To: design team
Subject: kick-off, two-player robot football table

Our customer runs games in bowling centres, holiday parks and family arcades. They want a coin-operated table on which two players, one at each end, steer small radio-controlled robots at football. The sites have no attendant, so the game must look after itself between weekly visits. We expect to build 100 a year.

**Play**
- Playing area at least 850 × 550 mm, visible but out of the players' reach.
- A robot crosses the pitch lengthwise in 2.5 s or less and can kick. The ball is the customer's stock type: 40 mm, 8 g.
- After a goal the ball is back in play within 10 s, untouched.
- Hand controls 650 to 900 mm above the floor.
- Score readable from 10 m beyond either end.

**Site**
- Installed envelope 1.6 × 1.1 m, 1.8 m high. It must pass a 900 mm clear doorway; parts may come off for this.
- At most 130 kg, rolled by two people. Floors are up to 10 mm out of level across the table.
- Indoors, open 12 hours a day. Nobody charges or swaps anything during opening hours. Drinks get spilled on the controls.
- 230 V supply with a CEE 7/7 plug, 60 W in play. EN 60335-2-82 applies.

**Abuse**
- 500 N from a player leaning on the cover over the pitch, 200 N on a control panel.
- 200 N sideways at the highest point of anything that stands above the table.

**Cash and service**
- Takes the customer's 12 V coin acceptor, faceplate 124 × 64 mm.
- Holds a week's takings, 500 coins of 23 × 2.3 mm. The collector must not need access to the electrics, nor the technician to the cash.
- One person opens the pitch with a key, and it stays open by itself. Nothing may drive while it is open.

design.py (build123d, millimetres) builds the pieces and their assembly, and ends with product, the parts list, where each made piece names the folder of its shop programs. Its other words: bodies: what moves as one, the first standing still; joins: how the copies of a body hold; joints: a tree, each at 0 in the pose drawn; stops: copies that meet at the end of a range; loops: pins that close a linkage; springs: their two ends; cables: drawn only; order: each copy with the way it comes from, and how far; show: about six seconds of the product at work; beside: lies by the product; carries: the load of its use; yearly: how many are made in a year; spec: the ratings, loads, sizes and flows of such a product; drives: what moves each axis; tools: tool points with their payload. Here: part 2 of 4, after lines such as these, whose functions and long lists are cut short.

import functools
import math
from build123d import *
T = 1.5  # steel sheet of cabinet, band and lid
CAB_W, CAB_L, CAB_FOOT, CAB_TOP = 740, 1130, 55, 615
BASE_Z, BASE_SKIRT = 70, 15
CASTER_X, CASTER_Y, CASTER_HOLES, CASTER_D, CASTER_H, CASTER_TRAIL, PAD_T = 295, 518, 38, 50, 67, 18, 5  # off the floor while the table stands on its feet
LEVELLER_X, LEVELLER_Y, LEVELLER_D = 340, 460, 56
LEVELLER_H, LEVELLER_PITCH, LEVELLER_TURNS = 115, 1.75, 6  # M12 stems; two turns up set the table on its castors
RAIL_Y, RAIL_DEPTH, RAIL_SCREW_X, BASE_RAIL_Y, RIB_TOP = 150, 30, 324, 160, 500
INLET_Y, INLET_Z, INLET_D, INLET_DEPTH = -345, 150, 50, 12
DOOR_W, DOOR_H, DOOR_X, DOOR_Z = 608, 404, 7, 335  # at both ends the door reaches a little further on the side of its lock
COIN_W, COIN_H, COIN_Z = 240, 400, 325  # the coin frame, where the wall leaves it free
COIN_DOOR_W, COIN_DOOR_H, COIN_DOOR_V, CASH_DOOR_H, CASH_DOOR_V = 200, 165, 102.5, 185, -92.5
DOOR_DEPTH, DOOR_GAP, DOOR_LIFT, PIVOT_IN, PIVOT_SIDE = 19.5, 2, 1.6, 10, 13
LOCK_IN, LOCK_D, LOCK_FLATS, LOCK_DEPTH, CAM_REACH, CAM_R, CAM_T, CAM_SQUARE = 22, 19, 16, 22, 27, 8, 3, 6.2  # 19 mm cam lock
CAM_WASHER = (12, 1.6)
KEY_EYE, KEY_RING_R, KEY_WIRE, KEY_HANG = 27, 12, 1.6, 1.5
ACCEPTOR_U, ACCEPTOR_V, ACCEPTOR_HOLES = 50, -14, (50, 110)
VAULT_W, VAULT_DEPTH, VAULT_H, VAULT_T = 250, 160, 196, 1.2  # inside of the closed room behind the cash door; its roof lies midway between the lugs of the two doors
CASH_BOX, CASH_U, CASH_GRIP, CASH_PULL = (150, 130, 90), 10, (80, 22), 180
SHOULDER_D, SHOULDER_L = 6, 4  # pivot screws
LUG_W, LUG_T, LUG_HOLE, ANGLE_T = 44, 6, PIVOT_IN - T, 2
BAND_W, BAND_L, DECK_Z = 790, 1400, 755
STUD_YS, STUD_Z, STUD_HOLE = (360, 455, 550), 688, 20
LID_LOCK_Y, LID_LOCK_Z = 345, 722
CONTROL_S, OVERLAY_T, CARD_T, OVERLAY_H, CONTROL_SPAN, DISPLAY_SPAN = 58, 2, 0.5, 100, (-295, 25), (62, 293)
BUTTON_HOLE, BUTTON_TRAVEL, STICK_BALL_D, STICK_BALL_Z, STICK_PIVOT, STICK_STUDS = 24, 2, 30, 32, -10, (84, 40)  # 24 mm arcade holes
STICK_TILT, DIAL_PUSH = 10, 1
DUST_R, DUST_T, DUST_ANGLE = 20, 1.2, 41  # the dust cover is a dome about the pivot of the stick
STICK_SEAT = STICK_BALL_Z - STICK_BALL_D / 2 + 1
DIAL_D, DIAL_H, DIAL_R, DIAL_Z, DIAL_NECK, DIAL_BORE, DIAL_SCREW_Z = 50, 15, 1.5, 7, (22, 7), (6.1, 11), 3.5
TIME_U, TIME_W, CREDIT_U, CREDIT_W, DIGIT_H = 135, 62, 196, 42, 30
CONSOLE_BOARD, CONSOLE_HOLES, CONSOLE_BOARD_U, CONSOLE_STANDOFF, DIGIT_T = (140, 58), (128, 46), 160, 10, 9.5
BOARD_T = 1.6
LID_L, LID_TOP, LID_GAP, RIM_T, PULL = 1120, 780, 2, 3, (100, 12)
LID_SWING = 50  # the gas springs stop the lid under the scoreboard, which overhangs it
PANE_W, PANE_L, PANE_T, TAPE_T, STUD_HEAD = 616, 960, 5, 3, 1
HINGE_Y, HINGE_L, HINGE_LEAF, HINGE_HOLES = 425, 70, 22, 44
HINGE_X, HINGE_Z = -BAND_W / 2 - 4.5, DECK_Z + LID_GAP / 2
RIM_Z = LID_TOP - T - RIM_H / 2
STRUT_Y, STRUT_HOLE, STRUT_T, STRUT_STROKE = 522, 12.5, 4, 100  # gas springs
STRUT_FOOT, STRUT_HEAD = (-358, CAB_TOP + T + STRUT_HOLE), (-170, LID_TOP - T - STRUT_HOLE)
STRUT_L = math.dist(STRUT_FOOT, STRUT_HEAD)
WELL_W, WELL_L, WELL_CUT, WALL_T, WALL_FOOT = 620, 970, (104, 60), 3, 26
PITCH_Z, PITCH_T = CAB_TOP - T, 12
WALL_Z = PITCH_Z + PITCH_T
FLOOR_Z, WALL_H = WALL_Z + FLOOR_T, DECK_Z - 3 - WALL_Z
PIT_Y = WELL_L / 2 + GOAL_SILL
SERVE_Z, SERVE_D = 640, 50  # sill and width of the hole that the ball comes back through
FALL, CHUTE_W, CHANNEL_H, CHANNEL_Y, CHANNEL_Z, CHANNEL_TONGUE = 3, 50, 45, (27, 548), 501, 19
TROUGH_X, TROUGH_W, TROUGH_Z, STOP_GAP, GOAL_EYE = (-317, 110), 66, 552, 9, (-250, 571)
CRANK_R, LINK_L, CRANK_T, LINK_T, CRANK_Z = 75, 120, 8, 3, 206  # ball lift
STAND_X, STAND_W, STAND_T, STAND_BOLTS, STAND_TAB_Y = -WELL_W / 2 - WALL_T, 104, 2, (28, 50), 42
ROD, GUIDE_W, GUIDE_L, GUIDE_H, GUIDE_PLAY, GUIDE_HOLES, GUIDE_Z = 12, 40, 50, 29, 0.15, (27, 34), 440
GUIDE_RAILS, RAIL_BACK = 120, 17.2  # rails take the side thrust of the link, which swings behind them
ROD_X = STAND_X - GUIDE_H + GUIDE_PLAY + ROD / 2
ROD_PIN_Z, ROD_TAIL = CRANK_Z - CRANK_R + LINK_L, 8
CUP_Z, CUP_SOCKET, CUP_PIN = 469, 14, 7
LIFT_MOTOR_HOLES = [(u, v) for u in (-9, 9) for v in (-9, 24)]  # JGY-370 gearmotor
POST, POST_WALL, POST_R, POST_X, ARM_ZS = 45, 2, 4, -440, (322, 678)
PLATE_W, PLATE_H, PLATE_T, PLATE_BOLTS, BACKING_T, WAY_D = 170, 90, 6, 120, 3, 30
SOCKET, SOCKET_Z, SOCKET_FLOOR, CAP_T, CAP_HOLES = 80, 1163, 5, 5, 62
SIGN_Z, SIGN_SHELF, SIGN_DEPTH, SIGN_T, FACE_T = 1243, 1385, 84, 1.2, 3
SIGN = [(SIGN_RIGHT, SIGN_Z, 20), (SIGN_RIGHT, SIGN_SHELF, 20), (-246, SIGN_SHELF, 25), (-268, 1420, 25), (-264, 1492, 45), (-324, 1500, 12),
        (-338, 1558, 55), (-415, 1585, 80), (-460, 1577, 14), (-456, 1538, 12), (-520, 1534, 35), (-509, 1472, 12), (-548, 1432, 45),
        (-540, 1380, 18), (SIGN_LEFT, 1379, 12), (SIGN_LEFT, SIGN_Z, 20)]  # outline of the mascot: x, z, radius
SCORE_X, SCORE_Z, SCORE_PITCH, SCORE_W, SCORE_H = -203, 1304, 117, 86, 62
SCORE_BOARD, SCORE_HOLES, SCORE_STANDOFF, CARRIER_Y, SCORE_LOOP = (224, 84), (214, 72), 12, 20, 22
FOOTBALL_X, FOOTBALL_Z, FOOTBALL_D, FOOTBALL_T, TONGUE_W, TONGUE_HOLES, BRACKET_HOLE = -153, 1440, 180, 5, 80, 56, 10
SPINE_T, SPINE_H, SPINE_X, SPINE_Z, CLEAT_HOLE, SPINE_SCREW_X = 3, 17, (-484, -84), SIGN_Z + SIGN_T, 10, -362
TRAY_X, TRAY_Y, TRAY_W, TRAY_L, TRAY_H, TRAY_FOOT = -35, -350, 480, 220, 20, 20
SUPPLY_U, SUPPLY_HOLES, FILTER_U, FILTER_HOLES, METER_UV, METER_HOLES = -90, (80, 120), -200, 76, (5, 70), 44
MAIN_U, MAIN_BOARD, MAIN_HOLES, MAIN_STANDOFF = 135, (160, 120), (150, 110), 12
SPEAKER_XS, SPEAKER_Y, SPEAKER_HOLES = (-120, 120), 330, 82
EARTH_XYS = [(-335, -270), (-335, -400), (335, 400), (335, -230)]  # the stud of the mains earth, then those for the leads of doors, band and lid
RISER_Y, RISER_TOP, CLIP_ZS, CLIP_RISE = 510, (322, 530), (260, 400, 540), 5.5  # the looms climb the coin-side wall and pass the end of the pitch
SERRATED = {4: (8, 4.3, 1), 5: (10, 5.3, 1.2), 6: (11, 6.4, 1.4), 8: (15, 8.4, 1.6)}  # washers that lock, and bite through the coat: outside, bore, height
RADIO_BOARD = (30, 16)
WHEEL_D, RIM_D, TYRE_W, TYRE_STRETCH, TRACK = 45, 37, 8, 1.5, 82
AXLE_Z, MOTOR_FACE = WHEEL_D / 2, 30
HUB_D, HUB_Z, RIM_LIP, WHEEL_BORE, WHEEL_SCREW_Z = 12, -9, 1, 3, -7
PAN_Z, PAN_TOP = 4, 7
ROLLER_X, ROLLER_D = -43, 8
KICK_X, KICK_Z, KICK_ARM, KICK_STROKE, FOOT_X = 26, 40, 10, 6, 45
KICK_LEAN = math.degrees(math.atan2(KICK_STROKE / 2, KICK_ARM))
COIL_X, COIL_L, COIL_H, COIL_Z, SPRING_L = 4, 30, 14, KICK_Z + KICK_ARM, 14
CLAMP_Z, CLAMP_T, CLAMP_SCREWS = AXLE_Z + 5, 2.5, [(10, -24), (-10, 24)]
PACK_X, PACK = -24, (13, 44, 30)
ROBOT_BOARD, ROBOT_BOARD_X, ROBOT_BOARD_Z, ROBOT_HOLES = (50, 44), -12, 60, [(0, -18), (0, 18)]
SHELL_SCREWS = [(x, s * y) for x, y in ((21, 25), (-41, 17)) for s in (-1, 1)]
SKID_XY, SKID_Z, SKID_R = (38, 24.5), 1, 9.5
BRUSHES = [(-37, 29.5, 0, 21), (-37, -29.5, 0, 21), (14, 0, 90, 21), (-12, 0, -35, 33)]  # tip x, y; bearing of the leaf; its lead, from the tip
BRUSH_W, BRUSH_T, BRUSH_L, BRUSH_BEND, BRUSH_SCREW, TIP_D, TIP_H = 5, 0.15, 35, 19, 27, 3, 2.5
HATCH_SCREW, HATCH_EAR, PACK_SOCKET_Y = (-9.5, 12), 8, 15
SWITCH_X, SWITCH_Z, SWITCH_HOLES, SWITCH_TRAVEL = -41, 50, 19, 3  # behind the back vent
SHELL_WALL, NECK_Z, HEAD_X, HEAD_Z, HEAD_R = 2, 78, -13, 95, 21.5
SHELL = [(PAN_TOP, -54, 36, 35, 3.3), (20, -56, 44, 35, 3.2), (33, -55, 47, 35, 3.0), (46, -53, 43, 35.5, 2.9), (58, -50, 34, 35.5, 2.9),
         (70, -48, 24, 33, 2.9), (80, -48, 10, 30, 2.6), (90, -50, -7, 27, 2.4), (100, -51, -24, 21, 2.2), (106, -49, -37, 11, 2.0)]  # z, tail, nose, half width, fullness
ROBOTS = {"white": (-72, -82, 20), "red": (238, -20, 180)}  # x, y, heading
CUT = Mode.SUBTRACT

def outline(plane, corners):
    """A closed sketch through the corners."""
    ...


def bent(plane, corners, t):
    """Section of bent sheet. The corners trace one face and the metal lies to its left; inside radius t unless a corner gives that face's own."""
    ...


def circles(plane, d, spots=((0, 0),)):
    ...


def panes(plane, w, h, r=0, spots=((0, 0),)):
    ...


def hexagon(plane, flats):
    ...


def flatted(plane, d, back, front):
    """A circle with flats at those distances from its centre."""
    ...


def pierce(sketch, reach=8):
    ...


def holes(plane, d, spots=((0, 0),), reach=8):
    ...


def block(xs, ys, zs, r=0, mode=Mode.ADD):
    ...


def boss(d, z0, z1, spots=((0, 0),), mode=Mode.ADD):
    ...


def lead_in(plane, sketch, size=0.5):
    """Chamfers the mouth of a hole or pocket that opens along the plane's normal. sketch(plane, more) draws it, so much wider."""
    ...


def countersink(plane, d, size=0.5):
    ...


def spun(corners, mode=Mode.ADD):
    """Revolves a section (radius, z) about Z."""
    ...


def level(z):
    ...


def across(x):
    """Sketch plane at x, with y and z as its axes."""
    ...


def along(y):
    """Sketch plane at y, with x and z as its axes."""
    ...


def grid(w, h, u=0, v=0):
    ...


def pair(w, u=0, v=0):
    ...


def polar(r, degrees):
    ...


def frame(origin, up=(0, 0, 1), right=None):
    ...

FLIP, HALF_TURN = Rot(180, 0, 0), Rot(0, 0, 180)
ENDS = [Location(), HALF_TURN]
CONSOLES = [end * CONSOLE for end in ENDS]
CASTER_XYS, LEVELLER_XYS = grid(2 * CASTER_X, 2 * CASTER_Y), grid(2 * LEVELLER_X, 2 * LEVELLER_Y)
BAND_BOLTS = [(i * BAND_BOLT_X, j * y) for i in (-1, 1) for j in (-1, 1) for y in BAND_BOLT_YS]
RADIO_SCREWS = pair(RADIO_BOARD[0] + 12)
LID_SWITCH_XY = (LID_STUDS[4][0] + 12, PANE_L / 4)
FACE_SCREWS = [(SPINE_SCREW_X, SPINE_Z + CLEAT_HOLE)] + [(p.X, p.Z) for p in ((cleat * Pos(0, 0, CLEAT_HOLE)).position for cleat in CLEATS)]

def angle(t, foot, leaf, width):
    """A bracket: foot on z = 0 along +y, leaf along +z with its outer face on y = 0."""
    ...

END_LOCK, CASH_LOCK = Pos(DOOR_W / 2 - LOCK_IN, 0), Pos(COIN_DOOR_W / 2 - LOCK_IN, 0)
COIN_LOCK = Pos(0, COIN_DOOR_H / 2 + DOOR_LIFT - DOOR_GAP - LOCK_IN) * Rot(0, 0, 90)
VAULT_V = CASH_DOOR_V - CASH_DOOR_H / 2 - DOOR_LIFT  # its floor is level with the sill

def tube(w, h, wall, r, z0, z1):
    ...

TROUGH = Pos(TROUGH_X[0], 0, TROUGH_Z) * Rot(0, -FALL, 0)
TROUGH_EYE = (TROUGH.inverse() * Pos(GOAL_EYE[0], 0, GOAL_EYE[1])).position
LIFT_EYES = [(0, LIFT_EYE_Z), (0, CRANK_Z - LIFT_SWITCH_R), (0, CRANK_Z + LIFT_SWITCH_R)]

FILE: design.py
def make_link():
    with BuildPart() as link:
        extrude(panes(level(0), LINK_L + 16, 16, 7.5, [(LINK_L / 2, 0)]), amount=LINK_T)
        holes(level(0), SHOULDER_D + 0.25, pair(LINK_L, LINK_L / 2))
    return link.part


ROD_L = CUP_Z + CUP_SOCKET - ROD_PIN_Z + ROD_TAIL


def make_lift_rod():
    with BuildPart() as rod:
        extrude(panes(level(0), ROD, ROD), amount=ROD_L)
        holes(across(0), 4, [(0, ROD_TAIL), (0, ROD_L - CUP_SOCKET + CUP_PIN)])
    return rod.part


def make_lift_guide():
    with BuildPart() as guide:
        extrude(panes(level(0), GUIDE_W, GUIDE_L), amount=GUIDE_H)
        block((-GUIDE_W / 2, GUIDE_W / 2), (-GUIDE_L / 2 - GUIDE_RAILS, 0), (RAIL_BACK, GUIDE_H))
        extrude(panes(level(GUIDE_H), ROD + 2 * GUIDE_PLAY, GUIDE_L + 2 * GUIDE_RAILS), amount=-ROD - 2 * GUIDE_PLAY, mode=CUT)
        boss(4.5, 0, GUIDE_H, grid(*GUIDE_HOLES), CUT)
    return guide.part


def make_guide_cover():
    with BuildPart() as cover:
        extrude(panes(level(0), GUIDE_W, GUIDE_L, 2), amount=STAND_T)
        holes(level(0), 4.5, grid(*GUIDE_HOLES))
    return cover.part


def make_lift_cup():
    back, lip, low = -24, STAND_X - 3 - ROD_X, SERVE_Z - 2 * CRANK_R - CUP_Z + 3
    with BuildPart() as cup:
        block((back, lip), (-22, 22), (0, low + 7), 3)
        holes(Plane((lip, 0, low + 60), (0, 1, 0), (math.cos(math.radians(6)), 0, -math.sin(math.radians(6)))), 120, reach=60)  # a groove that tips the ball toward the pitch
        extrude(panes(level(0), ROD + 0.3, ROD + 0.3), amount=CUP_SOCKET, mode=CUT)
        lead_in(-level(0), lambda at, more: panes(at, ROD + 0.3 + more, ROD + 0.3 + more), 1)
        extrude(circles(across(0), 4.5, [(0, CUP_PIN)]), amount=back, mode=CUT)
        extrude(circles(across(-11), 9, [(0, CUP_PIN)]), amount=back, mode=CUT)
    return cup.part


# ================================================================ post and scoreboard
POST_TOP = SOCKET_Z - CAP_T
LOWER_ARM, UPPER_ARM = -CAB_W / 2 - PLATE_T - POST_X, -BAND_W / 2 - PLATE_T - POST_X - POST / 2


def mitre():
    """Cuts a tube that runs along +z at 45 degrees through its origin; the short side is +x."""
    pierce(outline(along(0), [(-POST, -POST), (POST, POST), (POST, -POST)]), POST)


def make_post():
    with BuildPart() as post:
        tube(POST, POST, POST_WALL, POST_R, -POST / 2, POST_TOP - ARM_ZS[0])
        mitre()
    return post.part


def make_lower_arm():
    with BuildPart() as arm:
        tube(POST, POST, POST_WALL, POST_R, -POST / 2, LOWER_ARM)
        mitre()
    return arm.part


def make_upper_arm():
    with BuildPart() as arm:
        tube(POST, POST, POST_WALL, POST_R, 0, UPPER_ARM)
    return arm.part


def make_post_plate():
    with BuildPart() as plate:
        extrude(panes(level(0), PLATE_W, PLATE_H, 5), amount=PLATE_T)
        holes(level(0), 9, pair(PLATE_BOLTS))
        holes(level(0), WAY_D)
    return plate.part


def socket_plate(t, d):
    extrude(panes(level(0), SOCKET, SOCKET, 6), amount=t)
    holes(level(0), d, grid(CAP_HOLES, CAP_HOLES))
    holes(level(0), WAY_D)


def make_post_cap():
    with BuildPart() as cap:
        socket_plate(CAP_T, 5.5)
    return cap.part


def make_socket_floor():
    with BuildPart() as plate:
        socket_plate(SOCKET_FLOOR, 5)
    return plate.part


SOCKET_TUBE = (SOCKET, SOCKET, 2, 6, 0, SIGN_Z - SOCKET_Z - SOCKET_FLOOR)


def make_socket():
    with BuildPart() as socket:
        tube(*SOCKET_TUBE)
    return socket.part


def make_sign_rim():
    with BuildPart() as rim:
        extrude(bent(along(0), [(SCORE_X + 0.1, SIGN_Z), *SIGN, (SCORE_X - 0.1, SIGN_Z)], SIGN_T), amount=SIGN_DEPTH / 2, both=True)
        holes(level(SIGN_Z), WAY_D, [(POST_X, 0)], 3)
        pierce(panes(level(SIGN_SHELF), TONGUE_W + 1, FOOTBALL_T + 0.6, 0, [(FOOTBALL_X, 0)]), 3)
    return rim.part


def make_sign_face():
    with BuildPart() as face:
        extrude(outline(level(0), SIGN), amount=FACE_T, dir=(0, 0, 1))
        pierce(panes(level(0), SCORE_W + 1, SCORE_H + 1, 0, pair(SCORE_PITCH, SCORE_X, SCORE_Z)))
        holes(level(0), 3.6, FACE_SCREWS)
    return face.part


def sign_channel(x0, x1, screw_x):
    """A U between the two faces, tapped for a screw through each."""
    y = SIGN_DEPTH / 2
    extrude(bent(across(x0), [(-y, SPINE_H), (-y, 0), (y, 0), (y, SPINE_H)], SPINE_T), amount=x1 - x0, dir=(1, 0, 0))
    holes(along(0), 3, [(screw_x, CLEAT_HOLE)], SIGN_DEPTH)


def make_sign_spine():
    with BuildPart() as spine:
        sign_channel(*SPINE_X, SPINE_SCREW_X)
        holes(level(0), WAY_D, [(POST_X, 0)])
    return spine.part


def make_face_cleat():
    with BuildPart() as cleat:
        sign_channel(-8, 8, 0)
    return cleat.part


def make_score_carrier():
    middle = SCORE_Z - SPINE_Z - SPINE_T
    with BuildPart() as carrier:
        angle(T, 16, middle + SCORE_BOARD[1] / 2, SCORE_BOARD[0] + 6)
        holes(along(0), 4.2, grid(*SCORE_HOLES, 0, middle), 3)
        pierce(panes(along(0), SCORE_HOLES[0] - 16, SCORE_HOLES[1] - 8, 5, [(0, middle)]), 3)
    return carrier.part


TONGUE_Z = SIGN_SHELF - SIGN_T - BRACKET_HOLE - FOOTBALL_Z


def make_football_bracket():
    with BuildPart() as bracket:
        angle(ANGLE_T, 20, 17, TONGUE_W)
        holes(along(0), 4.5, pair(TONGUE_HOLES, 0, BRACKET_HOLE), 3)
    return bracket.part


def make_football():
    with BuildPart() as disc:
        boss(FOOTBALL_D, 0, FOOTBALL_T)
        block((-FOOTBALL_D, FOOTBALL_D), (-FOOTBALL_D, SIGN_SHELF - FOOTBALL_Z), (0, FOOTBALL_T), mode=CUT)
        block((-TONGUE_W / 2, TONGUE_W / 2), (TONGUE_Z - 10, 0), (0, FOOTBALL_T), 3)
        holes(level(0), 4.5, pair(TONGUE_HOLES, 0, TONGUE_Z))
    return disc.part


# ================================================================ boards
def board(size, spots, d=3.2, r=3):
    with BuildPart() as plate:
        extrude(panes(level(0), *size, r), amount=BOARD_T)
        holes(level(0), d, spots)
    return plate.part


def make_main_board():
    return board(MAIN_BOARD, grid(*MAIN_HOLES))


def make_console_board():
    return board(CONSOLE_BOARD, grid(*CONSOLE_HOLES))


def make_score_board():
    return board(SCORE_BOARD, grid(*SCORE_HOLES))


def make_robot_board():
    return board(ROBOT_BOARD, ROBOT_HOLES, 2.7, 6)


# ================================================================ robot
def slice_at(z, tail, nose, half, fullness, wall=0):
    """A rounded section of the robot's body."""
    bulge = lambda v: math.copysign(abs(v) ** (2 / fullness), v)
    spots = [Vector((tail + nose) / 2 + ((nose - tail) / 2 - wall) * bulge(round(math.cos(a), 9)), (half - wall) * bulge(round(math.sin(a), 9)), z)
             for a in ((k + 0.5) * math.pi / 8 for k in range(16))]
    return Face(Wire([Edge.make_spline(spots, periodic=True, parameters=list(range(17)))]))


@functools.cache
def make_shell():
    room = [(PAN_TOP - 1, *SHELL[0][1:]), *SHELL[1:6], (NECK_Z - 2.5, -47.5, 16, 31, 2.8)]
    with BuildPart() as shell:
        loft([slice_at(*row) for row in SHELL])
        loft([slice_at(*row, SHELL_WALL + 0.3) for row in room], mode=CUT)
        for x, y in SHELL_SCREWS:
            way, reach = ((x / 3, y, 0), 1.6) if x > 0 else ((x, y, 0), 6.5)
            extrude(panes(Plane((x, y, PAN_TOP), way, (0, 0, 1)), reach + 6, 6.5, 3, [(reach / 2, 0)]), amount=10)
        boss(1.7, PAN_TOP, PAN_TOP + 9, SHELL_SCREWS, CUT)
        revolve(outline(Plane((HEAD_X, 0, 0), (1, 0, 0), (0, -1, 0)), [(0, NECK_Z), (17, NECK_Z, 3), (HEAD_R + 3, NECK_Z + 10, 14), (HEAD_R + 3, 120), (0, 120)]), Axis((HEAD_X, 0, 0), (0, 0, 1)), mode=CUT)
        holes(level(NECK_Z), 2.6, pair(16, HEAD_X), 5)
        pierce(outline(along(0), [(-7, 0), (7, 0), (7, AXLE_Z + 7, 6.9), (-7, AXLE_Z + 7, 6.9)]), 50)  # the wheel hubs
        extrude(outline(across(15), [(-14, 0), (14, 0), (14, 43, 5), (-14, 43, 5)]), amount=50, dir=(1, 0, 0), mode=CUT)  # the kicking foot
        extrude(panes(across(20), 28, 6, 2.9, [(0, 60)]), amount=30, mode=CUT)  # chest slot
        extrude(panes(across(-40), 30, 14, 6.9, [(0, 50)]), amount=-30, mode=CUT)  # back vent
        for s in (-1, 1):  # shoulder discs
            extrude(circles(along(s * 32), 16, [(-30, 52)]), amount=5, dir=(0, s, 0))
            extrude(circles(along(s * 35.5), 10, [(-30, 52)]), amount=5, dir=(0, s, 0), mode=CUT)
    return shell.part


@functools.cache
def make_head():
    neck = NECK_Z - HEAD_Z
    with BuildPart() as head:
        Sphere(HEAD_R)
        extrude(outline(along(0), [(14, 13), (9, 23, 8), (-4, 24, 12), (-15, 28, 1.2), (-13, 13)]), amount=3.5, both=True)  # crest
        with Locations((0, 0, neck)):
            Box(60, 60, 20, align=(Align.CENTER, Align.CENTER, Align.MAX), mode=CUT)
        extrude(circles(along(0), 14, [(-2, -1)]), amount=HEAD_R + 0.5, both=True)  # ears
        spun([(0, neck), (4.5, neck), (4.5, neck + 2), (12, neck + 9), (HEAD_R - 3, -3, 8), (HEAD_R - 4, 13, 12), (4, HEAD_R - 3), (0, HEAD_R - 3)], CUT)
        boss(5.5, neck, neck + 10, pair(16))
        boss(1.7, neck, neck + 8, pair(16), CUT)
    return head.part


def on_brushes(reach=None):
    """Where each leaf is so far from its tip."""
    return [(x + u, y + v) for x, y, bearing, lead in BRUSHES for u, v in [polar(reach or lead, bearing)]]


def hatch_outline(z, more):
    """The pack's footprint and an ear for the screw, so much wider."""
    with BuildSketch(level(z)) as sketch:
        with Locations((PACK_X, 0)):
            Rectangle(PACK[0] + more, PACK[1] + more)
        with Locations((HATCH_SCREW[0] - HATCH_EAR / 2, HATCH_SCREW[1])):
            RectangleRounded(2 * HATCH_EAR + more, HATCH_EAR + more, 3)
    return sketch.sketch


def make_chassis():
    nose = [(60, -33, 2), (61, -26, 2), (44, -14.5), (16, -14.5, 2)]
    with BuildPart() as chassis:
        side = [(-54, -26, 18), (-26, -35, 30), (40, -35, 20), *nose]
        extrude(outline(level(PAN_Z), side + [(c[0], -c[1], *c[2:]) for c in side[::-1]]), amount=PAN_TOP - PAN_Z, dir=(0, 0, 1))
        for s in (-1, 1):
            extrude(outline(level(PAN_TOP), [(60, s * 33, 2), (61, s * 26, 2), (47, s * 16.5, 1), (43, s * 33.6, 2)]), amount=13, dir=(0, 0, 1))  # ball guides
            fillet(chassis.faces().filter_by(lambda f: abs(f.center().Z - PAN_TOP - 13) < 0.01 and f.center().Y * s > 20).edges(), 0.9)
            block((-13.5, 13.5), (s * 7, s * (MOTOR_FACE + 1.5)), (PAN_TOP, CLAMP_Z - 0.6), 2)  # short of the clamp, which bears on the motors
            block((-6.15, 6.15), (0, s * (MOTOR_FACE + 0.1)), (AXLE_Z - 5, CLAMP_Z), mode=CUT)  # N20 gearmotor
            block((-2.4, 2.4), (s * MOTOR_FACE, s * 33), (AXLE_Z - 2.4, CLAMP_Z), mode=CUT)
            with Locations((SKID_XY[0], s * SKID_XY[1], SKID_Z)):  # a skid, ramped all round, takes the nose when the robot brakes
                Cone(1, SKID_R, PAN_Z - SKID_Z, align=(Align.CENTER, Align.CENTER, Align.MIN))
            extrude(outline(along(s * 7.5), [(12, PAN_TOP), (16, PAN_TOP), (KICK_X + 4, KICK_Z - 6), (KICK_X + 4, KICK_Z + 4, 3.5), (KICK_X - 4, KICK_Z + 4, 3.5), (14.5, 26), (12, 26)]), amount=4, dir=(0, s, 0))
        for x, y, bearing, _ in BRUSHES:  # ribs keep each brush straight
            extrude(panes(Plane(Pos(x, y, PAN_Z) * Rot(0, 0, bearing)), 7, 1.2, 0, [(BRUSH_SCREW, s * (BRUSH_W / 2 + 0.85)) for s in (-1, 1)]), amount=-1)
        boss(5, PAN_TOP, PAN_TOP + 7, on_brushes(BRUSH_SCREW)[2:3])
        block((-4.5, 4.5), (-5.8, 5.8), (PAN_TOP, AXLE_Z - 2))
        holes(along(0), 3.2, [(KICK_X, KICK_Z)], 12)
        block((PACK_X - 8.7, PACK_X + 8.7), (-24.2, 24.2), (PAN_TOP, 18), 2)
        block((PACK_X - 6.7, PACK_X + 6.7), (-22.2, 22.2), (PAN_TOP, 18), mode=CUT)
        extrude(hatch_outline(PAN_Z, 0.4), amount=PAN_TOP - PAN_Z, mode=CUT)  # the pack goes in from below
        lead_in(-Plane((PACK_X, 0, PAN_Z)), lambda at, more: panes(at, PACK[0] + 0.4 + more, PACK[1] + 0.4 + more))
        boss(4, PAN_TOP, PAN_TOP + 5, [HATCH_SCREW], CUT)  # M3 insert
        boss(16, PAN_TOP, 15, [(ROLLER_X, 0)])
        boss(12.4, PAN_Z, 13, [(ROLLER_X, 0)], CUT)
        boss(3.4, 13, 15, [(ROLLER_X, 0)], CUT)
        countersink(-Plane((ROLLER_X, 0, PAN_Z)), 12.4)
        countersink(Plane((KICK_X, 11.5, KICK_Z), z_dir=(0, 1, 0)), 3.2, 0.4)
        boss(1.7, CLAMP_Z - 8, CLAMP_Z, CLAMP_SCREWS, CUT)
        boss(1.7, PAN_Z, PAN_Z + 8, on_brushes(BRUSH_SCREW), CUT)
        boss(2.5, PAN_Z, PAN_TOP + 7, on_brushes(), CUT)
        boss(2.5, PAN_Z, PAN_TOP, SHELL_SCREWS, CUT)
    return chassis.part


def make_pack_hatch():
    with BuildPart() as hatch:
        extrude(hatch_outline(PAN_Z, 0), amount=PAN_TOP - PAN_Z)
        boss(3.4, PAN_Z, PAN_TOP, [HATCH_SCREW], CUT)
    return hatch.part


COIL_SCREWS = pair(10, COIL_X - 10)


def make_motor_clamp():
    seat, top = COIL_Z - COIL_H / 2, CLAMP_Z + CLAMP_T
    with BuildPart() as clamp:
        block((-13.5, 13.5), (-MOTOR_FACE, MOTOR_FACE), (CLAMP_Z, top), 3)
        block((-16, COIL_X), (-8, 8), (top, seat))
        block((COIL_X - COIL_L, -15), (-8, 8), (PAN_TOP + PACK[2] + 0.3, seat))  # holds the pack down
        shelf, reach = PAN_TOP + PACK[2] + 0.3, SWITCH_HOLES / 2 + 3
        block((SWITCH_X, COIL_X - COIL_L), (-8, 8), (shelf, shelf + 3))  # carries the switch
        block((SWITCH_X, SWITCH_X + 7), (-reach, reach), (shelf, SWITCH_Z + 3.5))
        block((SWITCH_X, SWITCH_X + 7), (-7.2, 7.2), (SWITCH_Z - 3.7, SWITCH_Z + 4), mode=CUT)
        holes(across(SWITCH_X), 1.7, pair(SWITCH_HOLES, 0, SWITCH_Z))
        posts = [(ROBOT_BOARD_X + x, y) for x, y in ROBOT_HOLES]
        boss(6, CLAMP_Z, ROBOT_BOARD_Z, posts)
        boss(1.7, ROBOT_BOARD_Z - 7, ROBOT_BOARD_Z, posts, CUT)
        boss(2.5, CLAMP_Z, top, CLAMP_SCREWS, CUT)
        boss(3.4, CLAMP_Z, seat, COIL_SCREWS, CUT)
        boss(6.4, CLAMP_Z, seat - 3, COIL_SCREWS, CUT)
        block((6, 14), (-5, 5), (CLAMP_Z, top), mode=CUT)  # motor leads
    return clamp.part


def make_kicker():
    reach = FOOT_X - KICK_X
    with BuildPart() as kicker:
        extrude(outline(along(0), [(-4.5, 3, 3), (-4.5, -5, 6), (reach - 8, -28), (reach, -28), (reach, -18), (4.5, -2, 6), (4.5, 3, 2)]), amount=7, both=True)
        extrude(outline(along(0), [(reach - 4, -31, 1), (reach, -31, 1), (reach + 1, -15, 2), (reach - 4, -10, 1)]), amount=12.5, both=True)  # foot
        lean = Plane((0, 0, 0), (math.cos(math.radians(KICK_LEAN)), 0, -math.sin(math.radians(KICK_LEAN))), (0, -1, 0))
        extrude(panes(lean, 6.4, 14, 1.5, [(0, 6.5)]), amount=7, both=True)
        pierce(panes(lean, 20, 20, 0, [(0, 14.5)]), 3.5)
        pierce(panes(lean, 2.3, 12, 1.1, [(0, 14.2)]), 8)
        holes(along(0), 3.3)
        for s in (-1, 1):
            countersink(Plane((0, 7 * s, 0), z_dir=(0, s, 0)), 3.3, 0.4)
    return kicker.part


def make_wheel():
    r, half = RIM_D / 2, TYRE_W / 2
    with BuildPart() as wheel:
        spun([(0, HUB_Z), (HUB_D / 2, HUB_Z), (HUB_D / 2, -half - RIM_LIP), (r + RIM_LIP, -half - RIM_LIP), (r + RIM_LIP, -half), (r, -half), (r, half), (r + RIM_LIP, half),
              (r + RIM_LIP, half + RIM_LIP), (0, half + RIM_LIP)])
        holes(level(0), WHEEL_BORE, reach=-HUB_Z)  # 3 mm D-shaft of an N20 gearmotor
        countersink(-level(HUB_Z), WHEEL_BORE, 0.3)
        extrude(circles(along(0), 2, [(0, WHEEL_SCREW_Z)]), amount=-HUB_D, mode=CUT)
    return wheel.part


def make_tyre():
    bore = (RIM_D - TYRE_STRETCH) / 2
    with BuildPart() as tyre:
        spun([(bore, -TYRE_W / 2), (WHEEL_D / 2, -TYRE_W / 2, 2), (WHEEL_D / 2, TYRE_W / 2, 2), (bore, TYRE_W / 2)])
    return tyre.part


def make_brush():
    with BuildPart() as brush:
        extrude(bent(along(0), [(BRUSH_L, PAN_Z), (BRUSH_BEND, PAN_Z, 1), (TIP_D, TIP_H + BRUSH_T, 1), (-TIP_D / 2 - 0.5, TIP_H + BRUSH_T)], BRUSH_T), amount=BRUSH_W / 2, both=True)
        holes(level(PAN_Z), 2.4, [(BRUSH_SCREW, 0)], 1)
    return brush.part


# ================================================================ bought parts
def screw(kind, d, length, head_d, head_h):
    with BuildPart() as part:
        point = {"tapping": [(0, -length), (0.1 * d, -length), (d / 2, 0.8 * d - length)]}.get(kind, [(0, -length), (0.39 * d, -length), (d / 2, 0.12 * d - length)])
        if kind == "hex":
            spun([*point, (d / 2, 0), (0, 0)])
            extrude(hexagon(level(0), head_d), amount=head_h)
        elif kind == "cap":
            spun([*point, (d / 2, 0), (head_d / 2, 0), (head_d / 2, head_h), (0, head_h)])
        else:
            spun([*point, (d / 2, 0), (head_d / 2, 0), (head_d / 2, head_h * (0.25 if kind == "button" else 0.55)), (head_d * 0.27, head_h), (0, head_h)])
        if kind in ("cap", "button"):
            extrude(hexagon(level(head_h), d * (0.8 if kind == "cap" else 0.62)), amount=-head_h * 0.55, mode=CUT)
        elif kind != "hex":
            for w, h in ((0.9 * d, 0.2 * d), (0.2 * d, 0.9 * d)):
                extrude(panes(level(head_h), w, h), amount=-head_h * 0.55, mode=CUT)
    return part.part


def ring(outer, bore, height, six=False):
    with BuildPart() as part:
        extrude(hexagon(level(0), outer) if six else circles(level(0), outer), amount=height)
        if bore:
            boss(bore, 0, height, mode=CUT)
    return part.part


def turned(corners):
    with BuildPart() as part:
        spun(corners)
    return part.part


HEADS = {"ISO7380": ("button", {3: (5.7, 1.65), 4: (7.6, 2.2), 5: (9.5, 2.75), 8: (14, 4.4)}), "ISO7045": ("pan", {3: (5.6, 2.4), 4: (8, 3.1)}), "ISO4762": ("cap", {3: (5.5, 3), 4: (7, 4), 6: (10, 6)}),
         "ISO4017": ("hex", {6: (10, 4)}), "TAPPING": ("tapping", {2.2: (4.2, 1.8), 3.5: (6.6, 2.9)})}
RINGS = {"ISO4032 M3": (5.5, 3, 2.4, True), "ISO10511 M3": (5.5, 3, 3.9, True), "ISO4032 M4": (7, 4, 3.2, True), "ISO10511 M4": (7, 4, 5, True), "ISO4035 M12x1": (18, 12, 6, True), "ISO4035 M16x1.5": (24, 16, 8, True),
         "ISO4032 M12": (18, 12, 10.8, True), "ISO7089 M3": (7, 3.2, 0.5), "NYLON M6": (12, 6.4, 1.6)}
CLINCHES = {"M3": (3, 4.2, 6.3, 1.5), "M4": (4, 5.4, 7.9, 2), "M6": (6, 8.7, 11, 4)}


@functools.cache
def standard(name):
    """A standard part by its designation."""
    family, size = name.split()
    if name in RINGS:
        return ring(*RINGS[name])
    if family == "CLINCH":
        d, shank, body, height = CLINCHES[size]
        return turned([(d / 2, -0.9), (shank / 2, -0.9), (shank / 2, 0), (body / 2, 0), (body / 2, height), (d / 2, height)])
    if family == "GLAND":
        with BuildPart() as gland:
            spun([(4, -8), (8, -8), (8, 0), (7.6, 0), (7.6, 5.5), (10.6, 5.5), (10.6, 25, 4), (4, 25)])
            extrude(hexagon(level(0), 19), amount=3.5)
            boss(8, 0, 4, mode=CUT)
        return gland.part
    d, length = map(float, size.lstrip("M").split("x"))
    if family == "STANDOFF":
        return ring(4.2, d, length)
    if family == "INSERT":
        return turned([(d / 2, -length), (d / 2 + 0.5, -length), (d / 2 + 0.5, 0), (d / 2, 0)])
    if family == "STUD":
        return turned([(0, 0), (d / 2, 0), (d / 2, length - 0.3), (0.4 * d, length), (0, length)])
    if family == "ISO4026":
        return turned([(0, -length), (0.39 * d, -length), (d / 2, 0.12 * d - length), (d / 2, 0), (d / 4, 0), (d / 4, -0.55 * d), (0, -0.55 * d)])
    kind, heads = HEADS[family]
    return screw(kind, d, length, *heads[d])


@functools.cache
def make_pivot_screw():
    with BuildPart() as part:
        spun([(0, -6), (1.6, -6), (2, -5.5), (2, 0), (SHOULDER_D / 2, 0), (SHOULDER_D / 2, SHOULDER_L), (5, SHOULDER_L), (5, SHOULDER_L + 3), (0, SHOULDER_L + 3)])
        extrude(hexagon(level(SHOULDER_L + 3), 3), amount=-2, mode=CUT)
    return part.part


def make_cam_screw():
    d, t = CAM_WASHER
    with BuildPart() as part:
        spun([(0, t - 10), (1.6, t - 10), (2, t - 9.5), (2, 0), (d / 2, 0), (d / 2, t), (0, t)])
        extrude(hexagon(level(t), 7), amount=2.8)
    return part.part


def make_leveller(height=LEVELLER_H):
    with BuildPart() as foot:
        spun([(0, 0), (LEVELLER_D / 2, 0, 1), (LEVELLER_D / 2, 7, 4), (10, 14), (6, 14), (6, height - 1.5), (4.7, height), (0, height)])
        extrude(hexagon(level(14), 17), amount=10)
    return foot.part


def make_weld_stud():
    return turned([(0, 0), (6, 0), (6, STUD_HEAD), (2, STUD_HEAD), (2, 8.6), (1.6, 9), (0, 9)])


def make_caster_plate():
    with BuildPart() as plate:
        extrude(panes(level(0), 50, 50, 6), amount=-2.5)
        holes(level(0), 6.6, grid(CASTER_HOLES, CASTER_HOLES))
        spun([(0, -2.5), (17, -2.5), (17, -7), (5, -7), (5, -12.2), (8, -12.2), (8, -14), (0, -14)])
    return plate.part


CASTER_AXLE = (CASTER_TRAIL, CASTER_D / 2 - CASTER_H)


def make_caster_fork():
    x, z = CASTER_AXLE
    with BuildPart() as fork:
        extrude(outline(along(0), [(-14, -9), (-14, -16, 5), (x - 6, z - 7, 6), (x + 8, z - 7, 6), (x + 6, -9)]), amount=13, both=True)
        block((-20, 40), (-11, 11), (-70, -12), mode=CUT)
        boss(34, -9, -7)
        boss(10.1, -12, -7, mode=CUT)
        extrude(circles(along(0), 6, [CASTER_AXLE]), amount=13, both=True)
    return fork.part


def make_caster_wheel():
    r = CASTER_D / 2
    return turned([(3.05, -10.8), (7, -10.8), (8, -6), (r - 7, -6), (r - 6, -10), (r, -10, 4), (r, 10, 4), (r - 6, 10), (r - 7, 6), (8, 6), (7, 10.8), (3.05, 10.8)])


def make_lock_barrel():
    with BuildPart() as barrel:
        extrude(flatted(level(0), LOCK_D, LOCK_FLATS / 2, LOCK_FLATS / 2), amount=0.2 - LOCK_DEPTH)
        spun([(0, 0), (11.5, 0), (11.5, 1.5), (9, 4.5), (0, 4.5)])
        spun([(0, -LOCK_DEPTH), (6.05, -LOCK_DEPTH), (6.05, 2), (7.05, 2), (7.05, 5), (0, 5)], CUT)
    return barrel.part


def make_lock_plug():
    with BuildPart() as plug:
        spun([(0, -LOCK_DEPTH), (6, -LOCK_DEPTH), (6, 2.05), (7, 2.05), (7, 4.5), (0, 4.5)])
        extrude(panes(level(-LOCK_DEPTH), CAM_SQUARE, CAM_SQUARE), amount=0.2 - CAM_T)
        boss(4, -LOCK_DEPTH - CAM_T, 7 - LOCK_DEPTH, mode=CUT)
        block((-1, 1), (-3.5, 3.5), (-12, 5), mode=CUT)
    return plug.part


def make_key():
    with BuildPart() as key:
        extrude(panes(across(0), 7, 24, 0, [(0, 0)]), amount=1, both=True)
        extrude(panes(across(0), 22, 24, 7, [(0, 21)]), amount=2, both=True)
        holes(across(0), 5, [(0, KEY_EYE)])
    return key.part


def make_key_ring():
    with BuildPart() as loop:
        Torus(KEY_RING_R, KEY_WIRE / 2)
    return loop.part


def hinge_leaf(side):
    knuckle, rise = HINGE_L / 6, -HINGE_X - BAND_W / 2
    mine = [(-3 * knuckle, -knuckle - 0.1), (knuckle + 0.1, 3 * knuckle)] if side < 0 else [(-knuckle, knuckle)]
    with BuildPart() as leaf:
        block((-HINGE_L / 2, HINGE_L / 2), (side * 4.5, side * HINGE_LEAF), (0, 2), 2)
        for x0, x1 in mine:
            block((x0, x1), (side * 1, side * 6), (0, 2))
            extrude(circles(across(x0), 8, [(0, rise)]), amount=x1 - x0)
        extrude(circles(across(0), 4 if side < 0 else 4.1, [(0, rise)]), amount=HINGE_L / 2, both=True, mode=Mode.ADD if side < 0 else CUT)
        holes(level(0), 4.5, pair(HINGE_HOLES, 0, side * (RIM_Z - HINGE_Z)), 3)
    return leaf.part


def make_fixed_leaf():
    return hinge_leaf(-1)


def make_lid_leaf():
    return hinge_leaf(1)

HEAD_OPEN = Vector(STRUT_HEAD[0] - HINGE_X, STRUT_HEAD[1] - HINGE_Z).rotate(Axis.Z, LID_SWING) + Vector(HINGE_X, HINGE_Z)
STRUT_USED, STRUT_GUIDE = round((HEAD_OPEN - Vector(STRUT_FOOT)).length - STRUT_L, 2), 100  # the rest of the stroke is in reserve with the lid shut
PISTON_Z = STRUT_GUIDE + STRUT_USED


def strut_eye(z, tang):
    extrude(panes(along(0), 12, abs(tang) + 6, 5, [(0, z + (tang - math.copysign(6, tang)) / 2)]), amount=1.5, both=True)
    holes(along(0), SHOULDER_D + 0.1, [(0, z)])


def make_strut_rod():
    with BuildPart() as rod:
        spun([(0, 17), (3, 17), (3, PISTON_Z), (6, PISTON_Z), (6, PISTON_Z + 6), (0, PISTON_Z + 6)])
        strut_eye(0, 22)
    return rod.part


def make_strut_tube():
    guide, end = STRUT_GUIDE, STRUT_GUIDE + STRUT_STROKE + 6
    with BuildPart() as barrel:
        spun([(3.05, guide - 15), (7.5, guide - 15, 1.5), (7.5, STRUT_L - 22, 2), (0, STRUT_L - 22), (0, end), (6.05, end), (6.05, guide), (3.05, guide)])
        strut_eye(STRUT_L, -26)
    return barrel.part


def make_strut_sleeve():
    end = STRUT_GUIDE - 15 + STRUT_USED - 0.5  # the tube has just left it when the lid is fully open
    return turned([(3, 23), (9.5, 23), (9.5, end), (8.5, end), (8.5, 25), (3, 25)])


def make_side_stud():
    r = STUD_HOLE / 2 - 0.1
    with BuildPart() as stud:
        spun([(0, 0), (r - 1, 0), (r - 1, -8), (r - 0.4, -8), (r + 0.5, -T - 0.2), (r, -T - 0.2), (r, 0), (12.5, 0), (12.5, 1), (6, 3, 15), (0, 3)])
        for w, h in ((2, STUD_HOLE + 4), (STUD_HOLE + 4, 2)):  # slits between its four barbed legs
            extrude(panes(level(-0.5), w, h), amount=-8, mode=CUT)
    return stud.part


def make_cable_clip():
    with BuildPart() as clip:
        block((-10, 10), (-10, 10), (0, 2), 2)
        extrude(panes(along(0), 15, 10, 2, [(0, CLIP_RISE)]), amount=3, both=True)
        pierce(panes(along(0), 12, 7, 1, [(0, CLIP_RISE)]), 3)
    return clip.part


def make_cable_bush():
    r, grip = WAY_D / 2, T + BACKING_T
    with BuildPart() as bush:
        spun([(r - 1.5, 1.5, 0.7), (r - 1.5, -grip - 3), (r - 0.5, -grip - 3), (r + 0.1, -1), (r + 0.1, 0), (r + 2, 0), (r + 2, 1.5)])
    return bush.part


def make_lid_pull():
    w, h = PULL
    with BuildPart() as pull:
        extrude(panes(level(0), w + 5, h + 5, 7), amount=1)
        extrude(panes(level(0), w - 0.2, h - 0.2, 5), amount=-16)
        for s in (-1, 1):  # barbs
            extrude(outline(across(0), [(s * (h / 2 - 0.5), -RIM_T - 0.1), (s * (h / 2 + 0.4), -RIM_T - 0.1), (s * (h / 2 - 0.5), -RIM_T - 5)]), amount=10, both=True)
        extrude(panes(level(1), w - 2.2, h - 2.2, 4), amount=-16, mode=CUT)
    return pull.part


def make_stick_base():
    flare = lambda dz: 4.05 / math.cos(math.radians(STICK_TILT)) + abs(dz) * math.tan(math.radians(STICK_TILT))
    with BuildPart() as base:
        block((-47.5, 47.5), (-26.5, 26.5), (-T - 1.6, -T), 4)
        holes(level(0), 4.5, grid(*STICK_STUDS))
        block((-30, 30), (-26, 26), (-22, -T), 3)
        for u, v in pair(38) + [(0, -18), (0, 18)]:  # microswitches
            extrude(panes(level(-22), *((16, 20) if u else (20, 16)), 1, [(u, v)]), amount=-10)
        spun([(0, -T), (BUTTON_HOLE / 2, -T), (BUTTON_HOLE / 2, OVERLAY_T + 3), (8, OVERLAY_T + 6), (0, OVERLAY_T + 6)])  # a collar keeps spills out of the bore
        spun([(0, -23), (flare(-23 - STICK_PIVOT), -23), (flare(0), STICK_PIVOT), (flare(DUST_R), STICK_PIVOT + DUST_R), (0, STICK_PIVOT + DUST_R)], CUT)
        with Locations((0, 0, STICK_PIVOT)):
            Sphere(8.05, mode=CUT)
    return base.part


def make_stick_lever():
    with BuildPart() as lever:
        spun([(0, -31), (4, -31), (4, STICK_SEAT), (3, STICK_SEAT), (3, STICK_SEAT + 10), (0, STICK_SEAT + 10)])
        with Locations((0, 0, STICK_PIVOT)):
            Sphere(8)
    return lever.part


def make_dust_cover():
    with BuildPart() as cover:
        Sphere(DUST_R + DUST_T)
        boss(10, DUST_R, STICK_SEAT - STICK_PIVOT)
        Sphere(DUST_R, mode=CUT)
        spun([(0, 0), polar(2 * DUST_R, 90 - DUST_ANGLE), (2 * DUST_R, -2 * DUST_R), (0, -2 * DUST_R)], CUT)
        boss(8, 0, 2 * DUST_R, mode=CUT)
    return cover.part


def make_ball_top():
    with BuildPart() as ball:
        Sphere(STICK_BALL_D / 2)
        spun([(0, -20), (9, -20), (9, 1 - STICK_BALL_D / 2), (3, 1 - STICK_BALL_D / 2), (3, -2), (0, -2)], CUT)
    return ball.part


def button_body(bezel, height, cap):
    floor = height - 3 - BUTTON_TRAVEL
    with BuildPart() as body:
        spun([(0, -26), (BUTTON_HOLE / 2, -26), (BUTTON_HOLE / 2, 0), (bezel / 2, 0), (bezel / 2, height, min(2.5, (bezel - cap) / 2 - 1)), (cap / 2 + 0.2, height), (cap / 2 + 0.2, floor),
              (5.05, floor), (5.05, -12), (8, -12), (8, -14 - BUTTON_TRAVEL), (0, -14 - BUTTON_TRAVEL)])
        block((-10, 10), (-5, 5), (-48, -26))  # microswitch
    return body.part


def button_cap(cap, height, top):
    return turned([(0, -14), (7, -14), (7, -12), (5, -12), (5, height - 3), (cap / 2, height - 3), (cap / 2, top, 2.5), (0, top)])


def make_kick_bezel():
    return button_body(46, 7, 32)


def make_kick_cap():
    return button_cap(32, 7, 13)


def make_start_bezel():
    return button_body(29, 5, 22)


def make_start_cap():
    return button_cap(22, 5, 10)


def make_encoder_body():
    with BuildPart() as body:
        spun([(0, -T - 12), (12, -T - 12), (12, -T), (4.5, -T), (4.5, 5.5), (3.05, 5.5), (3.05, -6), (5, -6), (5, -8 - DIAL_PUSH), (0, -8 - DIAL_PUSH)])
    return body.part


def make_encoder_shaft():
    with BuildPart() as shaft:
        spun([(0, -8), (4.5, -8), (4.5, -6), (3, -6), (3, DIAL_Z + DIAL_BORE[1]), (0, DIAL_Z + DIAL_BORE[1])])
        block((-4, 4), (1.5, 4), (DIAL_Z, 30), mode=CUT)
    return shaft.part


def led_display(w, h, t, digits, size):
    pitch, bar = w / digits, size / 8
    wide = size * 0.55
    with BuildPart() as display:
        block((-w / 2, w / 2), (-h / 2, h / 2), (0, t))
        extrude(panes(level(0), w - 2, h - 2), amount=2, mode=CUT)  # it stands on its rim, clear of pads and leads
        centres = [(k + 0.5) * pitch - w / 2 for k in range(digits)]
        extrude(panes(level(t), wide - 1.4 * bar, bar, 0, [(u, j * (size - bar) / 2) for u in centres for j in (-1, 0, 1)]), amount=-0.4, mode=CUT)
        extrude(panes(level(t), bar, size / 2 - 1.4 * bar, 0, [p for u in centres for p in grid(wide, (size - bar) / 2, u)]), amount=-0.4, mode=CUT)
    return display.part


def make_time_display():
    return led_display(TIME_W, DIGIT_H, DIGIT_T, 3, 20)


def make_credit_display():
    return led_display(CREDIT_W, DIGIT_H, DIGIT_T, 2, 20)


SCORE_Y = CARRIER_Y - T + SCORE_STANDOFF + BOARD_T


def make_score_display():
    return led_display(SCORE_W, SCORE_H, SIGN_DEPTH / 2 + FACE_T - 0.5 - SCORE_Y, 2, 48)


def make_coin_acceptor():
    with BuildPart() as acceptor:
        block((-32, 32), (-62, 62), (0, 4), 6)
        block((-20, 20), (-50, 50), (-105, 0), 2)
        block((-17, 17), (6, 48), (4, 9), 6)
        block((-1.6, 1.6), (13, 43), (-20, 9), mode=CUT)  # coin slot
        block((-16, 16), (-48, -14), (4, 14), 5)
        block((-13, 13), (-44, -18), (-15, 14), 3, CUT)  # return cup
        boss(13, 4, 13, [(0, -4)])  # return button
        holes(level(0), 4.5, grid(*ACCEPTOR_HOLES))
    return acceptor.part


def make_barrel_sensor():
    return turned([(0, -32), (6, -32), (6, 0), (8, 0), (8, 1), (6, 2), (0, 2)])


def eared(body, ears, spots, r=2):
    """A cased unit that stands on z = 0 on a flange 2 thick."""
    with BuildPart() as unit:
        block((-body[0] / 2, body[0] / 2), (-body[1] / 2, body[1] / 2), (0, body[2]), r)
        block((-ears[0] / 2, ears[0] / 2), (-ears[1] / 2, ears[1] / 2), (0, 2), r)
        holes(level(0), 4, spots, 3)
    return unit.part


def make_mains_filter():
    return eared((46, 60, 36), (20, FILTER_HOLES + 12), [(0, s * FILTER_HOLES / 2) for s in (-1, 1)])


def make_coin_meter():
    return eared((30, 50, 22), (METER_HOLES + 10, 14), pair(METER_HOLES))


def make_radio():
    return eared((*RADIO_BOARD, 7), (RADIO_BOARD[0] + 22, 10), RADIO_SCREWS)


def make_power_supply():
    with BuildPart() as supply:
        block((-49, 49), (-99.5, 99.5), (0, 38))
        block((-44, 44), (85, 100), (16, 38), mode=CUT)  # covered terminals
        extrude(panes(level(38), 70, 4, 1.5, [(0, 10 * k) for k in range(-8, 8)]), amount=-1, mode=CUT)
        boss(3, 0, 6, grid(*SUPPLY_HOLES), CUT)
    return supply.part


def make_speaker():
    with BuildPart() as speaker:
        block((-51, 51), (-51, 51), (0, 2), 12)
        spun([(0, 2), (47, 2), (26, 26), (30, 26), (30, 42), (0, 42)])
        spun([(0, 0), (45, 0), (12, 22), (0, 18)], CUT)
        holes(level(0), 4.5, grid(SPEAKER_HOLES, SPEAKER_HOLES), 3)
    return speaker.part


def make_mains_plug():
    with BuildPart() as plug:
        spun([(0, 0), (5, 0), (7, 22), (18, 32, 6), (18, 52), (0, 52)])
        boss(4.8, 52, 71, pair(19))
    return plug.part


def make_lift_motor():
    with BuildPart() as motor:
        block((-16, 16), (-15, 31), (-22, 0), 3)
        extrude(circles(along(31), 24.4, [(3, -13)]), amount=-31)
        boss(6.1, -15, 0, mode=CUT)
        boss(3, -6, 0, LIFT_MOTOR_HOLES, CUT)
    return motor.part


CRANK_X = ROD_X + ROD / 2 + SHOULDER_L + CRANK_T


def make_lift_motor_shaft():
    with BuildPart() as shaft:
        boss(6, -15, STAND_X + STAND_T - CRANK_X + CRANK_T - 0.5)
        block((-4, 4), (2.5, 4), (3, 30), mode=CUT)
    return shaft.part


def make_wheel_motor():
    with BuildPart() as motor:
        block((-6, 6), (-5, 5), (-9, 0))
        extrude(flatted(level(-9), 12, 5, 5), amount=-15)
        boss(4, 0, 0.7)
        boss(3.06, -8, 1, mode=CUT)
    return motor.part


def make_wheel_shaft():
    with BuildPart() as shaft:
        boss(3, -8, 10)
        block((-2, 2), (1, 2), (1.9, 10), mode=CUT)
    return shaft.part


def make_solenoid():
    with BuildPart() as coil:
        block((-COIL_L, 0), (-8, 8), (-COIL_H / 2, COIL_H / 2))
        extrude(circles(across(0), 5.1), amount=-10, mode=CUT)
        extrude(circles(across(-10), 6.1), amount=-8 - KICK_STROKE, mode=CUT)
        boss(3, -COIL_H / 2, -3.4, [(x - COIL_X, y) for x, y in COIL_SCREWS], CUT)
    return coil.part


def make_plunger():
    pin = KICK_X + KICK_STROKE / 2 - COIL_X
    with BuildPart() as plunger:
        extrude(circles(across(-18), 6), amount=8)
        extrude(circles(across(-10), 5), amount=pin + 12.5)
        extrude(circles(across(SPRING_L), 9), amount=1)
        extrude(circles(along(0), 2, [(pin, 0)]), amount=6.8, both=True)
    return plunger.part


def make_kicker_spring():
    return ring(7, 6.2, SPRING_L)


def make_pack():
    with BuildPart() as pack:
        block((-PACK[0] / 2, PACK[0] / 2), (-PACK[1] / 2, PACK[1] / 2), (0, PACK[2]), 2)
        block((-3, 3), (PACK_SOCKET_Y - 4, PACK_SOCKET_Y + 4), (PACK[2], PACK[2] + 6))  # keyed socket
    return pack.part


def make_brush_tip():
    return turned([(0, 0), (TIP_D / 2, 0, 0.6), (TIP_D / 2, TIP_H), (0, TIP_H)])


def make_switch_body():
    with BuildPart() as body:
        block((-SWITCH_HOLES / 2 - 2.5, SWITCH_HOLES / 2 + 2.5), (-3.5, 3.5), (0, 0.5))
        block((-7, 7), (-3.5, 3.5), (-7, 0))
        extrude(panes(level(-1), SWITCH_TRAVEL + 3.1, 3.1), amount=2, mode=CUT)
        extrude(panes(level(-3.05), SWITCH_TRAVEL + 5, 5.1), amount=2.1, mode=CUT)
        holes(level(0), 2.4, pair(SWITCH_HOLES), 1)
    return body.part


def make_switch_knob():
    with BuildPart() as knob:
        block((-2.5, 2.5), (-2.5, 2.5), (-3, -1))
        block((-1.5, 1.5), (-1.5, 1.5), (-1, 7))
    return knob.part


def sphere(d):
    with BuildPart() as ball:
        Sphere(d / 2)
    return ball.part


def make_roller_cup():
    with BuildPart() as cup:
        boss(12, -2, 9)
        boss(3, 9, 15)
        Sphere(ROLLER_D / 2 + 0.05, mode=CUT)
    return cup.part


# ================================================================ where each copy stands
def on(places, *inner):
    return [place * local for place in places for local in inner]


def spots(points, z=0, turned_by=Location()):
    return [Pos(x, y, z) * turned_by for x, y in points]


COIN_WALL = frame((CAB_W / 2 - T, 0, COIN_Z), (1, 0, 0))
DOORS = [*on(ENDS, frame((DOOR_X, -CAB_L / 2, DOOR_Z), (0, -1, 0))), *on([COIN_WALL], Pos(0, COIN_DOOR_V), Pos(0, CASH_DOOR_V))]
DOOR_SIZES = [(DOOR_W, DOOR_H), (DOOR_W, DOOR_H), (COIN_DOOR_W, COIN_DOOR_H), (COIN_DOOR_W, CASH_DOOR_H)]
PIVOTS = [place * frame((PIVOT_SIDE - w / 2, s * (h / 2 + DOOR_LIFT), -PIVOT_IN), (0, -s, 0)) for place, (w, h) in zip(DOORS, DOOR_SIZES) for s in (-1, 1)]
STAYS = on(PIVOTS[:4:2], Pos(0, 0, DOOR_LIFT + T))
VAULT = COIN_WALL * frame((0, VAULT_V, -T), (0, 1, 0))
CASH_PLACE = VAULT * Pos(CASH_U, VAULT_DEPTH - CASH_BOX[1] / 2)
DOOR_LOCKS = [place * lock for place, lock in zip(DOORS, (END_LOCK, END_LOCK, COIN_LOCK, CASH_LOCK))]
LOCKS = DOOR_LOCKS + [frame((BAND_W / 2, s * LID_LOCK_Y, LID_LOCK_Z), (1, 0, 0)) for s in (-1, 1)]
BONDS = [*(place * Pos(45 - w / 2, 45 - h / 2, -T) * FLIP for place, (w, h) in zip(DOORS[:3], DOOR_SIZES)),
         frame((T - BAND_W / 2, -490, 715), (1, 0, 0)), Pos(-365, -470, LID_TOP - T) * FLIP]  # earth studs of doors, band and lid
CASTERS = [Pos(x, y, BASE_Z) * Rot(0, 0, 180 if x < 0 else 0) for x, y in CASTER_XYS]
HINGES = [frame((-BAND_W / 2, s * HINGE_Y, HINGE_Z), (-1, 0, 0), (0, -1, 0)) for s in (-1, 1)]
HINGE_SPOTS = [p for s in (-1, 1) for p in pair(HINGE_HOLES, 0, s * (RIM_Z - HINGE_Z))]
STRUT_WAY = Vector(STRUT_HEAD[0] - STRUT_FOOT[0], 0, STRUT_HEAD[1] - STRUT_FOOT[1]).normalized()
STRUTS = [frame((STRUT_FOOT[0], s * STRUT_Y, STRUT_FOOT[1]), tuple(STRUT_WAY), (STRUT_WAY.Z, 0, -STRUT_WAY.X)) for s in (-1, 1)]
STRUT_BRACKETS = [frame((STRUT_FOOT[0], s * (STRUT_Y - SHOULDER_L / 2), CAB_TOP + T), (0, 0, 1), (-s, 0, 0)) for s in (-1, 1)]
STRUT_BRACKETS += [frame((STRUT_HEAD[0], s * (STRUT_Y + SHOULDER_L / 2), LID_TOP - T), (0, 0, -1), (-s, 0, 0)) for s in (-1, 1)]
POST_WALLS = [frame((-w / 2, 0, z), (-1, 0, 0)) for w, z in zip((CAB_W, BAND_W), ARM_ZS)]
INLET = frame((T - CAB_W / 2, INLET_Y, INLET_Z), (1, 0, 0))
TRAY = Pos(TRAY_X, TRAY_Y, BASE_Z + T)
MAIN = TRAY * Pos(MAIN_U, 0, TRAY_H - T + MAIN_STANDOFF)
TROUGHS = [Pos(0, s * (PIT_Y + TROUGH_W / 2)) * TROUGH for s in (-1, 1)]
GOAL_EYES = [place * frame((TROUGH_EYE.X, s * (T - TROUGH_W / 2), TROUGH_EYE.Z), (0, s, 0)) for s, place in zip((-1, 1), TROUGHS)]
STAND_EYES = [frame((STAND_X, y, z), (-1, 0, 0)) for y, z in LIFT_EYES]
LID_EYE = Pos(*LID_SWITCH_XY, DECK_Z)
GUIDE = frame((STAND_X, 0, GUIDE_Z), (-1, 0, 0), (0, -1, 0))
CRANK = frame((CRANK_X, 0, CRANK_Z), (-1, 0, 0), (0, 0, -1))
SIGN_SIDES = [Pos(SCORE_X, 0) * end for end in ENDS]
SCORE_BOARDS = on(SIGN_SIDES, frame((0, SCORE_Y, SCORE_Z), (0, -1, 0)))
CONSOLE_BOARDS = on(CONSOLES, Pos(CONSOLE_BOARD_U, 0, -CONSOLE_STANDOFF) * FLIP)
END_WALLS = on(ENDS[::-1], Pos(0, WELL_L / 2, WALL_Z))
SERVE_WALL = Pos(-WELL_W / 2, 0, WALL_Z) * Rot(0, 0, 90)
BOTS = [Pos(x, y, FLOOR_Z) * Rot(0, 0, heading) for x, y, heading in ROBOTS.values()]
AXLES = [frame((0, s * MOTOR_FACE, AXLE_Z), (0, s, 0), (-s, 0, 0)) for s in (1, -1)]
WHEELS = on(AXLES, Pos(0, 0, TRACK / 2 - MOTOR_FACE))
KEY_RING = LOCKS[0] * Pos(0, -KEY_HANG - KEY_RING_R, KEY_EYE)
LEAVES = [Pos(x, y) * Rot(0, 0, bearing) for x, y, bearing, _ in BRUSHES]
SWITCH = frame((SWITCH_X, 0, SWITCH_Z), (-1, 0, 0))
PLUG = frame((-680, -440, 18), (-1, 0, 0))

AT = {
    "Cabinet front": [Location()], "Cabinet back": [Location()], "Base": [Pos(0, 0, BASE_Z)],
    "Caster pad": on(ENDS, Pos(CASTER_X, CASTER_Y, BASE_Z + T), Pos(CASTER_X, -CASTER_Y, BASE_Z + T + PAD_T) * FLIP),
    "Base rail": on(ENDS[::-1], Pos(0, BASE_RAIL_Y, BASE_Z + T) * FLIP), "Wall rib": on([Pos(T - CAB_W / 2, 0, (RIB_TOP + BASE_Z + T) / 2)], FLIP * Pos(0, PLATE_W / 2), Pos(0, PLATE_W / 2)),
    "Cross rail": on(ENDS[::-1], *(Pos(0, y, PITCH_Z) for y in (RAIL_Y, PIT_Y))),
    "Backing plate": on(POST_WALLS, Pos(0, 0, -T - BACKING_T)),
    "Inlet ring": [INLET], "Inlet plate": [INLET * Pos(0, 0, INLET_DEPTH)],
    "Pivot lug": [place * frame((PIVOT_SIDE - w / 2, s * (h / 2 + DOOR_LIFT), -T), (0, 0, -1), (-s, 0, 0)) for place, (w, h) in zip(DOORS, DOOR_SIZES) for s in (-1, 1)],
    "Lock catch": DOOR_LOCKS,
    "Channel": [Pos(T - CAB_W / 2 + CHUTE_W / 2, s * CHANNEL_Y[0], CHANNEL_Z) * Rot(0, 0, s * 90) * Rot(0, -FALL, 0) for s in (-1, 1)],
    "Goal trough": TROUGHS,
    "Band nut": spots(BAND_BOLTS, CAB_TOP - T, FLIP),
    "Stand nut": [Pos(STAND_X + STAND_BOLTS[0], s * STAND_BOLTS[1] / 2, BASE_Z) * FLIP for s in (-1, 1)],
    "Earth stud": spots(EARTH_XYS, BASE_Z), "Earth washer": spots(EARTH_XYS, BASE_Z + T), "Earth nut": spots(EARTH_XYS, BASE_Z + T + SERRATED[4][2]),
    "Bond stud": BONDS, "Bond washer": on(BONDS, Pos(0, 0, STUD_HEAD)), "Bond nut": on(BONDS, Pos(0, 0, STUD_HEAD + SERRATED[4][2])),
